Subject: Viewport for our spectroscopy chambers

Hello,

We build ultra-high-vacuum chambers for optical spectroscopy and need a viewport for them, about 300 a year. It closes a CF63 port, lets light through and holds the vacuum, down to 1e-10 mbar, with ordinary air outside. There is never overpressure inside. Helium leakage must stay below 1e-9 mbar·l/s.

The port follows ISO 3669: flange 114 mm across and 17.5 mm thick, eight M8 bolts on a 92.2 mm circle with 16 mm washers, and a 2 mm copper gasket in an 82.5 mm recess, bitten by a knife edge at 77.2 mm. We tighten the bolts to 20 N·m and check the gasket from outside with helium.

We measure from 160 nm in the ultraviolet to 8 µm in the infrared, and need a clear view at least 42 mm across. Our lens tubes must screw straight onto the viewport. They have a male SM2 thread (2.035"-40, 51.69 mm major diameter, 0.635 mm pitch). Nothing seated in that mount may come within 2 mm of the window.

Between measurements people look in by eye, and fingers and tools reach the window. It then needs protection that they can see through, take off by hand with the chamber pumped, and lean on with 200 N. In that state the viewport sees 5 to 80 °C.

We bake at 200 °C with the protection off, about ten times a year for ten years. We can hold the heating and cooling to 2 °C a minute.

An arm swings past the port, so with the protection on nothing may stand more than 32 mm above the mating face. The port hangs on a bellows, so please stay under 1.25 kg.

Regards

The designer's answer:

**What loads the window**

One atmosphere on a 55 mm window is 2,376 mm² × 0.101 MPa = 240 N, always toward the chamber. The bolts are far stronger: 20 N·m / (0.2 × 8 mm) is 12.5 kN each, or 100 kN for eight. The bake adds different growth in window and metal. So the main problem is to hold a brittle plate leak-tight in a flange that bends and grows around it.

**A crystal for 160 nm to 8 µm**

Fused silica stops near 3.5 µm and sapphire near 5 µm. Barium fluoride covers the range, but it is weaker and more easily attacked by water. Calcium fluoride covers it too, and I choose that, 55 mm across and 4 mm thick.

As a loose plate on a 26.8 mm radius it sees 1.22 × 0.101 × (26.8/4)² = 5.5 MPa, against a breaking stress of 36.5 MPa. At 3 mm it would see 9.8 MPa. The seal will also stress the crystal, so I keep the thicker plate.

**Sealing it without polymer**

An elastomer ring lets gas through, which rules it out at 1e-10 mbar. Indium melts at 157 °C, below the bake. Harder metal gaskets need a clamp that presses on the crystal. I therefore solder the window by a metallised band on its face. Pb92.5Sn5Ag2.5 starts to melt at 287 °C, 87 K above the bake.

Soldering straight into the flange is simplest, but calcium fluoride grows by 21 ppm/K and the steel by 16.5. Cooling from 287 to 20 °C leaves 0.12% between them. A seat that forced the crystal to follow would put 0.12% × 76 GPa / (1 − 0.26), about 120 MPa, into it. Bolt strain would reach it too.

So the window sits on a thin 316L sleeve shaped like a top hat. Its neck and seat are 0.25 mm thick, and the seat gives with the crystal. The neck is 6 mm long from foot to seat. Bending in such a tube fades over √(26.7 × 0.25)/1.29 = 2.0 mm, so the neck is three of those lengths. It stands 1.2 mm clear of the flange, and this gap opens to the air side.

The solder ring is 53.6 × 48.6 × 0.3 mm. A dam on the seat, 0.25 mm high, centres it and keeps the melt out of the view. The dam ends 0.05 mm short of the crystal, which would otherwise rest on it as the solder shrinks.

**Joining the sleeve to the flange**

The sleeve's foot slips into a 59 mm register from the vacuum side and ends flush, 5 mm above the mating face. A pulsed laser welds this seam all round. A weld on the air side would leave the slip fit open to the vacuum as a gas trap. The price is that the air load pulls on the weld. Here it acts on the full 59 mm, but 280 N over 185 mm is only 1.5 N/mm. At about 20 J/mm the weld brings in 3.7 kJ, enough to warm a 1 kg flange by some 7 K.

**Flange and knife edge**

The standard fixes the outline, bolts and seal. The knife tip lies 0.65 mm under the face, so it bites 0.35 mm into each side of a 2 mm gasket and is protected when the flange is set down. Its outer flank ends in a flat 1 mm wide at the recess wall, which gives a cutter room. The flat lies 0.25 mm clear of the gasket. Two grooves, 2 mm wide and 1.5 mm deep, run between bolt holes from the recess to the rim for test helium.

A solid steel plate of 114 × 17.5 mm weighs 1.43 kg, over the limit. The bolt holes and the bores for port, window and mount bring the finished flange, boss included, to about 1.0 kg, so it can stay steel. I take 316LN for its higher yield, from a forged billet.

**One thread for tubes and cover**

The SM2 thread sits in a boss 55 mm across. Below it a ledge of 47.8 mm bore stops tubes, filters and retaining rings 2.6 mm above the crystal.

The cover could be a push-on cap, but a knock could lift it. It could also take a second thread outside, which adds a diameter to cut. The cover is never on together with a tube, so it uses the same thread. Its shoulder lands on the boss while its 5 mm spigot is still 0.5 mm off the ledge. About 4.5 turns engage, and eight turns (5.08 mm) free it. It seals nothing.

The ring is 6061-T6, anodised black and knurled. The disc is 6 mm polycarbonate, which is harder to crack than acrylic. From 20 to 80 °C it outgrows the ring by 24.2 × 45 ppm × 60 K = 0.07 mm a side. A 0.4 mm line of soft silicone takes that up.

The height adds up from the mating face: 5 to the foot, 8 of sleeve to the seat, 0.3 of solder, 4 of window, 0.6 of air, 2 of ledge, 5.5 of mount and 2.6 of rim, or 28 mm.

**Making 300 a year**

No die pays at this number. Flange, sleeve and ring are turned, and the flange is then drilled and grooved on the mill. This asks for thread reliefs, rounded inside corners, and mating face, knife tip and register in one chucking. The sleeve is bored while its wall is thick, then turned thin on a plug. The disc is routed from sheet, so its optical faces stay as bought. Window and solder ring are bought.

**Order of assembly**

1. Clean flange and sleeve loose, and plate the sleeve's seat with nickel and gold.
2. Solder the window to the sleeve at 340 °C without flux. A split ring on the sleeve's foot centres the window and sets the solder gap. Cool at 1 °C a minute.
3. Test this seal with helium before a flange is spent on it.
4. Insert it from the vacuum side, weld, test, bake and test again.
5. Bond the disc into its ring, away from the clean parts, and screw the cover in.

**Check against the brief**

- CF63 port: met. A 16 mm washer clears the step's fillet by 2.1 mm.
- 1e-10 mbar and leakage below 1e-9 mbar·l/s: to be tested on each piece.
- 160 nm to 8 µm: met by the choice of crystal, with the cover off; to be confirmed on the supplier's curve.
- Clear view of 42 mm: met, 47.8 mm open and 47.1 mm inside the disc's edge chamfer.
- SM2 tubes, 2 mm from the window: met at 2.6 mm for whatever seats on the ledge. A lens may bulge at most 0.6 mm past its tube.
- Cover off by hand under vacuum: the thread allows it; the torque is to be tested.
- 200 N on the cover: met for a push at the centre, where the bond sees 200 N / (π × 48.4 × 2.6 mm) = 0.5 MPa, against about 1.5 for soft silicone. The same push at the disc's rim nearly triples the peak and uses up the margin, so there it isn't met: the disc needs a stop behind its collar, such as a retaining ring, before that is tested.
- 5 to 80 °C with the cover on: met. At 80 °C the centred nose still has 0.09 mm of air a side, or just over 0.04 at the limits of size.
- A hundred bakes at 200 °C, heated and cooled at 2 °C a minute: not shown; to be tested once the boss and the window's seat or solder band are changed as below.
- Height of 32 mm: met at 28 mm.
- Mass of 1.25 kg: met at about 1.06 kg.
- 300 a year: met with turning, milling and routing.

Besides the disc's bond, there are three weak spots. First, after the oven the crystal carries an estimated 22 MPa at the solder's edge. That is all I allow it (0.6 of its strength), and one atmosphere adds 1 to 3 MPa there. So the seat must be thinner or the solder band narrower, by a sum still to be done before release. The solder's creep data are uncertain too, so first articles need bake cycles and helium tests. The thin sleeve may also yield a little on that first cooling. Second, the boss stands over the window room, on about 2 mm of steel. I estimate 200 MPa there with the bolts tight, against a yield of 280, and its 2 mm fillet is there to ease that. But the yield falls to about 180 at 200 °C, so the steel there would give in the bake. It must be made thicker before release, for which the height limit leaves 4 mm, and the bake tests must also show that the boss keeps its shape. Third, the knife is gauged only by the recess floor beside it, so its profile must be traced on first articles.

design.py (build123d, millimetres) builds the pieces and their assembly, and ends with product, the parts list, where each made piece names the folder of its shop programs. Its other words: bodies: what moves as one, the first standing still; joins: how the copies of a body hold; joints: a tree, each at 0 in the pose drawn; holds_by: the pair that keeps a setting, or hand, or load; stops: copies that meet at the end of a range; order: each copy with the way it comes from, and how far; show: about six seconds of the product at work; stands: false if it is held, hung or bolted down; mounted: what a wall, door or bench holds; comes_out: pulls right out; part_of: the larger machine; yearly: how many are made in a year; spec: the ratings, loads, sizes and flows of such a product; tolerances: datums, sizes and fits that matter, by piece.

FILE: design.py
"""CF63 UHV viewport: a crystal window in a welded sleeve, under a clear screw-in cover."""

from math import radians, tan

from build123d import *


# Flange, CF63 to ISO 3669; its mating face lies on z = 0
FLANGE_D = 114
FLANGE_T = 17.5
RIM_CHAMFER = 0.8
BOLTS = 8
BOLT_CIRCLE = 92.2
BOLT_HOLE = 8.4
HOLE_CHAMFER = 0.5
RECESS_D = 82.5  # centres the CF63 copper gasket
RECESS_DEPTH = 1.2
KNIFE_D = 77.2
KNIFE_DEPTH = 0.65  # tip under the face
KNIFE_FLANK = 20  # outer flank, from the face
KNIFE_BACK = 20  # inner flank, from the axis
KNIFE_SEAL = 0.8  # the band of the flank that seals, from the tip outward
KNIFE_LAND = 1  # flat between the flank and the recess wall, past the gasket's reach
PORT_D = 63.5  # bore on the vacuum side
PORT_CHAMFER = 0.8
LEAK_W = 2  # helium leak-test grooves
LEAK_DEPTH = 1.5
LEAK_IN = 0.1  # run-out into the recess
LEAK_GROOVES = 2
LEAK_ANGLE = 180 / BOLTS
STEP_D = 71
STEP_TOP = 19.7
BOSS_D = 55
BOSS_TOP = 25.4
BOSS_FILLET = 2
BOSS_CHAMFER = 0.5
CORNER_R = 0.5
SEAT_R = 0.2  # in the corners of seats
EDGE_BREAK = 0.2

# Optical mount, SM2 (2.035"-40)
SM2_D = 51.69
SM2_PITCH = 0.635
SM2_LENGTH = 5  # the cover's spigot
MOUNT_DEPTH = 5.5  # to the ledge that stops tubes, rings and filters short of the crystal
LEDGE_T = 2
UNDERCUT_D = 52  # thread relief in the boss
RELIEF_W = 1.3

# Sleeve: a thin seat that follows the crystal in a bake, on a thin neck that keeps bolt and weld strain from it
VIEW_D = 47.8
SLEEVE_Z = 5
SLEEVE_WALL = 0.25  # neck and seat
NECK_D = 53.6  # also the outside of the solder band
SEAT_H = 8
DAM_D = 48.4  # centres the solder ring and keeps the melt out of the view
DAM_H = 0.25  # the thinnest that the joint can get
DAM_R = 0.1
FOOT_D = 59  # register in the flange
FOOT_T = 2
FOOT_PLAY = 0.05
FOOT_CHAMFER = 0.3
FOOT_FLARE = 1.5

# Window, soldered by a band on its face. It touches no steel: its rim overhangs the neck,
# where a split ring standing on the sleeve's foot centres it and sets the solder gap in the oven
WINDOW_D = 55
WINDOW_T = 4
WINDOW_GAP = 0.5  # air round the rim
SOLDER_T = 0.3

# Cover
RING_D = 56
RING_T = 2.6
KNURL_TEETH = 292  # straight knurl, DIN 82 RAA 0.6
KNURL_DEPTH = 0.25
LIP_T = 3.4
RELIEF_D = 50.8  # thread relief
LEAD_IN = 0.5
DISC_D = 48.4
DISC_T = 6
BOND_LINE = 0.4  # round the collar; it takes up the disc's growth when warm
NOSE_GAP = 0.15  # dry; the nose centres the disc in the lip
UNSCREWED = 8 * 360  # the cover is free after eight turns

# Sizes that follow from those above
ROOT_D = RECESS_D - 2 * KNIFE_LAND
KNIFE_ROOT = KNIFE_DEPTH + (ROOT_D - KNIFE_D) / 2 * tan(radians(KNIFE_FLANK))
FLOOR_D = KNIFE_D - 2 * (RECESS_DEPTH - KNIFE_DEPTH) * tan(radians(KNIFE_BACK))
SOLDER_BORE = DAM_D + 2 * DAM_R
NECK_BORE = NECK_D - 2 * SLEEVE_WALL
NECK_TOP = SEAT_H - SLEEVE_WALL
SLEEVE_H = SEAT_H + DAM_H
ROOM_D = WINDOW_D + 2 * WINDOW_GAP
FOOT_R = (FOOT_D - FOOT_PLAY) / 2
LEDGE_Z = BOSS_TOP - MOUNT_DEPTH
THREAD_Z = LEDGE_Z + RELIEF_W
ROOM_TOP = LEDGE_Z - LEDGE_T
SEAT_Z = SLEEVE_Z + SEAT_H
DISC_SEAT_D = DISC_D + 2 * BOND_LINE
DISC_NOSE_D = VIEW_D - 2 * NOSE_GAP
HEIGHT = BOSS_TOP + RING_T


def corners(sketch, *points):
    """The corners of a half section at the given (radius, height)."""
    return [sketch.vertices().sort_by_distance(point)[0] for point in points]


def make_flange():
    with BuildPart() as flange:
        # Plate, step and boss
        with BuildSketch(Plane.XZ) as body:
            for d, top in (FLANGE_D, FLANGE_T), (STEP_D, STEP_TOP), (BOSS_D, BOSS_TOP):
                Rectangle(d / 2, top, align=Align.MIN)
            chamfer(corners(body, (FLANGE_D / 2, 0), (FLANGE_D / 2, FLANGE_T)), RIM_CHAMFER)
            chamfer(corners(body, (STEP_D / 2, STEP_TOP)), EDGE_BREAK)
            chamfer(corners(body, (BOSS_D / 2, BOSS_TOP)), BOSS_CHAMFER)
            fillet(corners(body, (STEP_D / 2, FLANGE_T)), CORNER_R)
            fillet(corners(body, (BOSS_D / 2, STEP_TOP)), BOSS_FILLET)
        revolve(axis=Axis.Z)

        # Gasket recess and knife edge
        with BuildSketch(Plane.XZ):
            Polygon((0, 0), (RECESS_D / 2, 0), (RECESS_D / 2, KNIFE_ROOT), (ROOT_D / 2, KNIFE_ROOT),
                    (KNIFE_D / 2, KNIFE_DEPTH), (FLOOR_D / 2, RECESS_DEPTH), (0, RECESS_DEPTH), align=None)
        revolve(axis=Axis.Z, mode=Mode.SUBTRACT)

        # Port, sleeve register, room round the window, ledge, and SM2 thread with its relief
        with BuildSketch(Plane.XZ) as bore:
            Polygon((0, RECESS_DEPTH), (PORT_D / 2 + PORT_CHAMFER, RECESS_DEPTH),
                    (PORT_D / 2, RECESS_DEPTH + PORT_CHAMFER), (PORT_D / 2, SLEEVE_Z),
                    (FOOT_D / 2, SLEEVE_Z), (FOOT_D / 2, SLEEVE_Z + FOOT_T),
                    (ROOM_D / 2, SLEEVE_Z + FOOT_T), (ROOM_D / 2, ROOM_TOP), (VIEW_D / 2, ROOM_TOP),
                    (VIEW_D / 2, LEDGE_Z), (UNDERCUT_D / 2, LEDGE_Z), (UNDERCUT_D / 2, THREAD_Z),
                    (SM2_D / 2, THREAD_Z), (SM2_D / 2, BOSS_TOP - EDGE_BREAK),
                    (SM2_D / 2 + EDGE_BREAK, BOSS_TOP), (0, BOSS_TOP), align=None)
            chamfer(corners(bore, (VIEW_D / 2, ROOM_TOP), (VIEW_D / 2, LEDGE_Z), (ROOM_D / 2, SLEEVE_Z + FOOT_T)), EDGE_BREAK)
            fillet(corners(bore, (PORT_D / 2, SLEEVE_Z), (ROOM_D / 2, ROOM_TOP)), CORNER_R)
            fillet(corners(bore, (FOOT_D / 2, SLEEVE_Z + FOOT_T)), SEAT_R)
        revolve(axis=Axis.Z, mode=Mode.SUBTRACT)

        # Holes for M8 bolts: chamfered on top, their edges broken on the mating face
        for face, bevel in (Plane.XY.offset(FLANGE_T), HOLE_CHAMFER), (-Plane.XY, EDGE_BREAK):
            with Locations(face), PolarLocations(BOLT_CIRCLE / 2, BOLTS):
                CounterSinkHole(BOLT_HOLE / 2, BOLT_HOLE / 2 + bevel, counter_sink_angle=90)

        # Leak-test grooves, from the recess to the rim
        for start in PolarLocations(RECESS_D / 2 - LEAK_IN, LEAK_GROOVES, LEAK_ANGLE):
            with BuildSketch(Plane(start * Plane.YZ.location)):
                SlotOverall(2 * LEAK_DEPTH, LEAK_W, rotation=90)
            extrude(amount=FLANGE_D / 2, mode=Mode.SUBTRACT)
    return flange.part


def make_sleeve():
    with BuildPart() as sleeve:
        # Weld foot, neck, window seat and solder dam
        with BuildSketch(Plane.XZ) as section:
            Polygon((NECK_BORE / 2 + FOOT_FLARE, 0), (FOOT_R, 0), (FOOT_R, FOOT_T), (NECK_D / 2, FOOT_T),
                    (NECK_D / 2, SEAT_H), (DAM_D / 2, SEAT_H), (DAM_D / 2, SLEEVE_H), (VIEW_D / 2, SLEEVE_H),
                    (VIEW_D / 2, NECK_TOP), (NECK_BORE / 2, NECK_TOP), (NECK_BORE / 2, FOOT_FLARE), align=None)
            chamfer(corners(section, (FOOT_R, FOOT_T)), FOOT_CHAMFER)
            fillet(corners(section, (NECK_D / 2, FOOT_T), (NECK_BORE / 2, NECK_TOP)), CORNER_R)
            fillet(corners(section, (DAM_D / 2, SEAT_H)), DAM_R)
        revolve(axis=Axis.Z)
    return sleeve.part


def make_window():
    with BuildPart() as window:
        with BuildSketch():
            Circle(WINDOW_D / 2)
        extrude(amount=WINDOW_T)
        chamfer(window.edges().filter_by(GeomType.CIRCLE), EDGE_BREAK)
    return window.part


def make_solder_ring():
    with BuildPart() as solder:
        with BuildSketch():
            Circle(NECK_D / 2)
            Circle(SOLDER_BORE / 2, mode=Mode.SUBTRACT)
        extrude(amount=SOLDER_T)
    return solder.part


def make_cover_ring():
    with BuildPart() as ring:
        # Rim above z = 0, SM2 spigot below, lip and disc seat inside
        with BuildSketch(Plane.XZ) as section:
            Polygon((DISC_SEAT_D / 2, -SM2_LENGTH), (SM2_D / 2, -SM2_LENGTH), (SM2_D / 2, -RELIEF_W),
                    (RELIEF_D / 2, -RELIEF_W), (RELIEF_D / 2, 0), (RING_D / 2, 0), (RING_D / 2, RING_T),
                    (VIEW_D / 2, RING_T), (VIEW_D / 2, RING_T - LIP_T), (DISC_SEAT_D / 2, RING_T - LIP_T),
                    align=None)
            chamfer(corners(section, (SM2_D / 2, -SM2_LENGTH)), LEAD_IN)
            chamfer(corners(section, (RING_D / 2, 0), (RING_D / 2, RING_T), (VIEW_D / 2, RING_T),
                            (DISC_SEAT_D / 2, -SM2_LENGTH)), EDGE_BREAK)
        revolve(axis=Axis.Z)

        # Knurl: square vees along the rim
        with BuildSketch():
            with PolarLocations(RING_D / 2, KNURL_TEETH):
                RegularPolygon(KNURL_DEPTH, 4)
        extrude(amount=RING_T, mode=Mode.SUBTRACT)
    return ring.part


def make_cover_disc():
    with BuildPart() as disc:
        # A collar behind the ring's lip, and a nose that ends flush with the ring
        with BuildSketch():
            Circle(DISC_D / 2)
        extrude(amount=DISC_T - LIP_T)
        with BuildSketch():
            Circle(DISC_NOSE_D / 2)
        extrude(amount=DISC_T)
        chamfer(disc.edges().sort_by(Axis.Z)[-1], EDGE_BREAK)
    return disc.part


if __name__ == "__main__":
    assembly = Compound(children=[
        Location((0, 0, 0)) * make_flange(),  # Flange-1
        Location((0, 0, SLEEVE_Z)) * make_sleeve(),  # Sleeve-1
        Location((0, 0, SEAT_Z)) * make_solder_ring(),  # Solder ring-1
        Location((0, 0, SEAT_Z + SOLDER_T)) * make_window(),  # Window-1
        Location((0, 0, BOSS_TOP)) * make_cover_ring(),  # Cover ring-1
        Location((0, 0, HEIGHT - DISC_T)) * make_cover_disc(),  # Cover disc-1
    ])

product = {
    "name": "CF63 UHV viewport with SM2 cover",
    "yearly": 300,
    "part_of": "vacuum chamber",
    "stands": False,
    "mounted": ["Flange-1"],  # by the user's eight M8 bolts, over a copper gasket
    "pieces": {
        "Flange": {"folder": "flange", "material": "stainless steel 316LN", "finish": "stainless",
                   "threads": [{"male": False, "d": SM2_D, "pitch": SM2_PITCH,
                                "from": [0, 0, BOSS_TOP], "to": [0, 0, THREAD_Z]}]},
        "Sleeve": {"folder": "sleeve", "material": "stainless steel 316L", "finish": "stainless"},
        "Solder ring": {"bought": "solder preform ring Pb92.5Sn5Ag2.5, flux-free, 53.6 x 48.6 x 0.3",
                        "material": "lead-tin-silver solder", "finish": "dark grey", "grams": 1.3},
        "Window": {"bought": "calcium fluoride window 55 x 4, VUV grade, face band 53.6 x 48.6 metallised Cr-Ni-Au",
                   "material": "calcium fluoride", "finish": "clear", "grams": 30},  # the band is not drawn
        "Cover ring": {"folder": "cover_ring", "material": "aluminium 6061-T6",
                       "finish": "black anodised", "inside": "aluminium",
                       "threads": [{"male": True, "d": SM2_D, "pitch": SM2_PITCH,
                                    "from": [0, 0, LEAD_IN - SM2_LENGTH], "to": [0, 0, -RELIEF_W]}]},
        "Cover disc": {"folder": "cover_disc", "material": "PC", "finish": "clear"},
    },
    "bodies": {"viewport": ["Flange-1", "Sleeve-1", "Solder ring-1", "Window-1"],
               "cover": ["Cover ring-1", "Cover disc-1"]},
    "joins": [
        ["Solder ring-1", "Sleeve-1", "solder"],  # on gold, without flux: oven at 340 C, forming gas, then vacuum
        ["Window-1", "Solder ring-1", "solder"],
        ["Sleeve-1", "Flange-1", "weld"],  # after the seal's helium test: pulsed laser, all round, from the vacuum side
        ["Cover disc-1", "Cover ring-1", "glue"],  # soft clear silicone, run in from behind; not drawn
    ],
    "joints": [{"name": "unscrew", "type": "screw", "on": "viewport", "moves": "cover",
                "at": [0, 0, BOSS_TOP], "axis": [0, 0, 1], "pitch": SM2_PITCH, "range": [0, UNSCREWED],
                "comes_out": True, "holds_by": ["Cover ring-1", "Flange-1"]}],  # hand-tight on the boss
    "stops": [{"joint": "unscrew", "at": 0, "between": ["Cover ring-1", "Flange-1"]}],
    "order": [
        {"put": ["Flange-1"]},
        {"group": "sealed window", "steps": [{"put": ["Sleeve-1"]},
                                             {"put": ["Solder ring-1"], "from": [0, 0, 1], "travel": 10},
                                             {"put": ["Window-1"], "from": [0, 0, 1], "travel": 20}]},
        {"put": ["@sealed window"], "from": [0, 0, -1], "travel": 45},
        {"group": "cover", "steps": [{"put": ["Cover ring-1"]},
                                     {"put": ["Cover disc-1"], "from": [0, 0, -1], "travel": 15}]},
        {"put": ["@cover"], "from": [0, 0, 1], "travel": 55},  # screwed in over the last eight turns
    ],
    "show": [{"move": {"unscrew": UNSCREWED}, "seconds": 3}, {"move": {"unscrew": 0}, "seconds": 3}],
    "tolerances": {
        "Flange": {"general": "ISO 2768-fH",
                   "datums": [[0, (BOLT_CIRCLE + FLANGE_D) / 4, 0], [0, RECESS_D / 2, KNIFE_DEPTH]],
                   "features": [{"at": [0, RECESS_D / 2, KNIFE_DEPTH], "size": "H9", "ra": 0.8},
                                # the floor gauges the knife's tip, which is cut in the same pass; the flank is as fine
                                {"at": [0, (PORT_D + FLOOR_D) / 4, RECESS_DEPTH], "place": 0.05, "ra": 0.8},
                                {"at": [0, FOOT_D / 2, SLEEVE_Z + FOOT_T / 2], "size": "H8", "position": 0.05},
                                {"at": [BOLT_CIRCLE / 2, 0, FLANGE_T / 2], "size": "H12", "position": 0.2}]},
        "Sleeve": {"general": "ISO 2768-fH",
                   "datums": [[0, (ROOM_D + FOOT_D) / 4, FOOT_T], [0, FOOT_R, FOOT_T / 2]],
                   "features": [{"at": [0, FOOT_R, FOOT_T / 2], "size": "js8"},
                                {"at": [0, NECK_BORE / 2, SEAT_H / 2], "size": "JS8"},
                                {"at": [0, NECK_D / 2, SEAT_H / 2], "size": "js8", "position": 0.05},
                                {"at": [0, (DAM_D + NECK_D) / 4, SEAT_H], "place": 0.02, "ra": 0.8},
                                {"at": [0, (VIEW_D + DAM_D) / 4, SLEEVE_H], "place": 0.02},
                                {"at": [0, (VIEW_D + NECK_BORE) / 4, NECK_TOP], "place": 0.03}]},
        "Cover ring": {"general": "ISO 2768-fH",
                       "datums": [[0, (SM2_D + RING_D) / 4, 0], [0, VIEW_D / 2, RING_T / 2]],
                       "features": [{"at": [0, VIEW_D / 2, RING_T / 2], "size": "H10"},
                                    {"at": [0, DISC_SEAT_D / 2, -SM2_LENGTH / 2], "size": "H10"}]},
        "Cover disc": {"general": "ISO 2768-mK",
                       "datums": [[0, 0, 0], [0, DISC_NOSE_D / 2, DISC_T - LIP_T / 2]],
                       "features": [{"at": [0, DISC_NOSE_D / 2, DISC_T - LIP_T / 2], "size": "js11"},
                                    {"at": [0, DISC_D / 2, (DISC_T - LIP_T) / 2], "size": "js11"}]},
    },
    "spec": {
        "size": [FLANGE_D, FLANGE_D, HEIGHT],
        "grams": 1060,
        "mates": [["Flange-1", "CF63 flange", [0, 0, 0], [0, 0, -1]],
                  ["Flange-1", "SM2", [0, 0, BOSS_TOP], [0, 0, 1]]],
        "vacuum": ["Flange-1", "Sleeve-1", "Solder ring-1", "Window-1"],
        "wetted": ["Flange-1", "Sleeve-1", "Solder ring-1", "Window-1"],
        "meets": ["N2"],
        "mbar": 1e-10,
        "bake_c": 200,  # with the cover off
        "range_c": [5, 80],  # with the cover on
        "celsius": [5, 80],  # with the cover on
        "loads": [{"on": "Window-1", "newtons": 240, "way": [0, 0, -1]}],  # one atmosphere on the whole face
    },
}
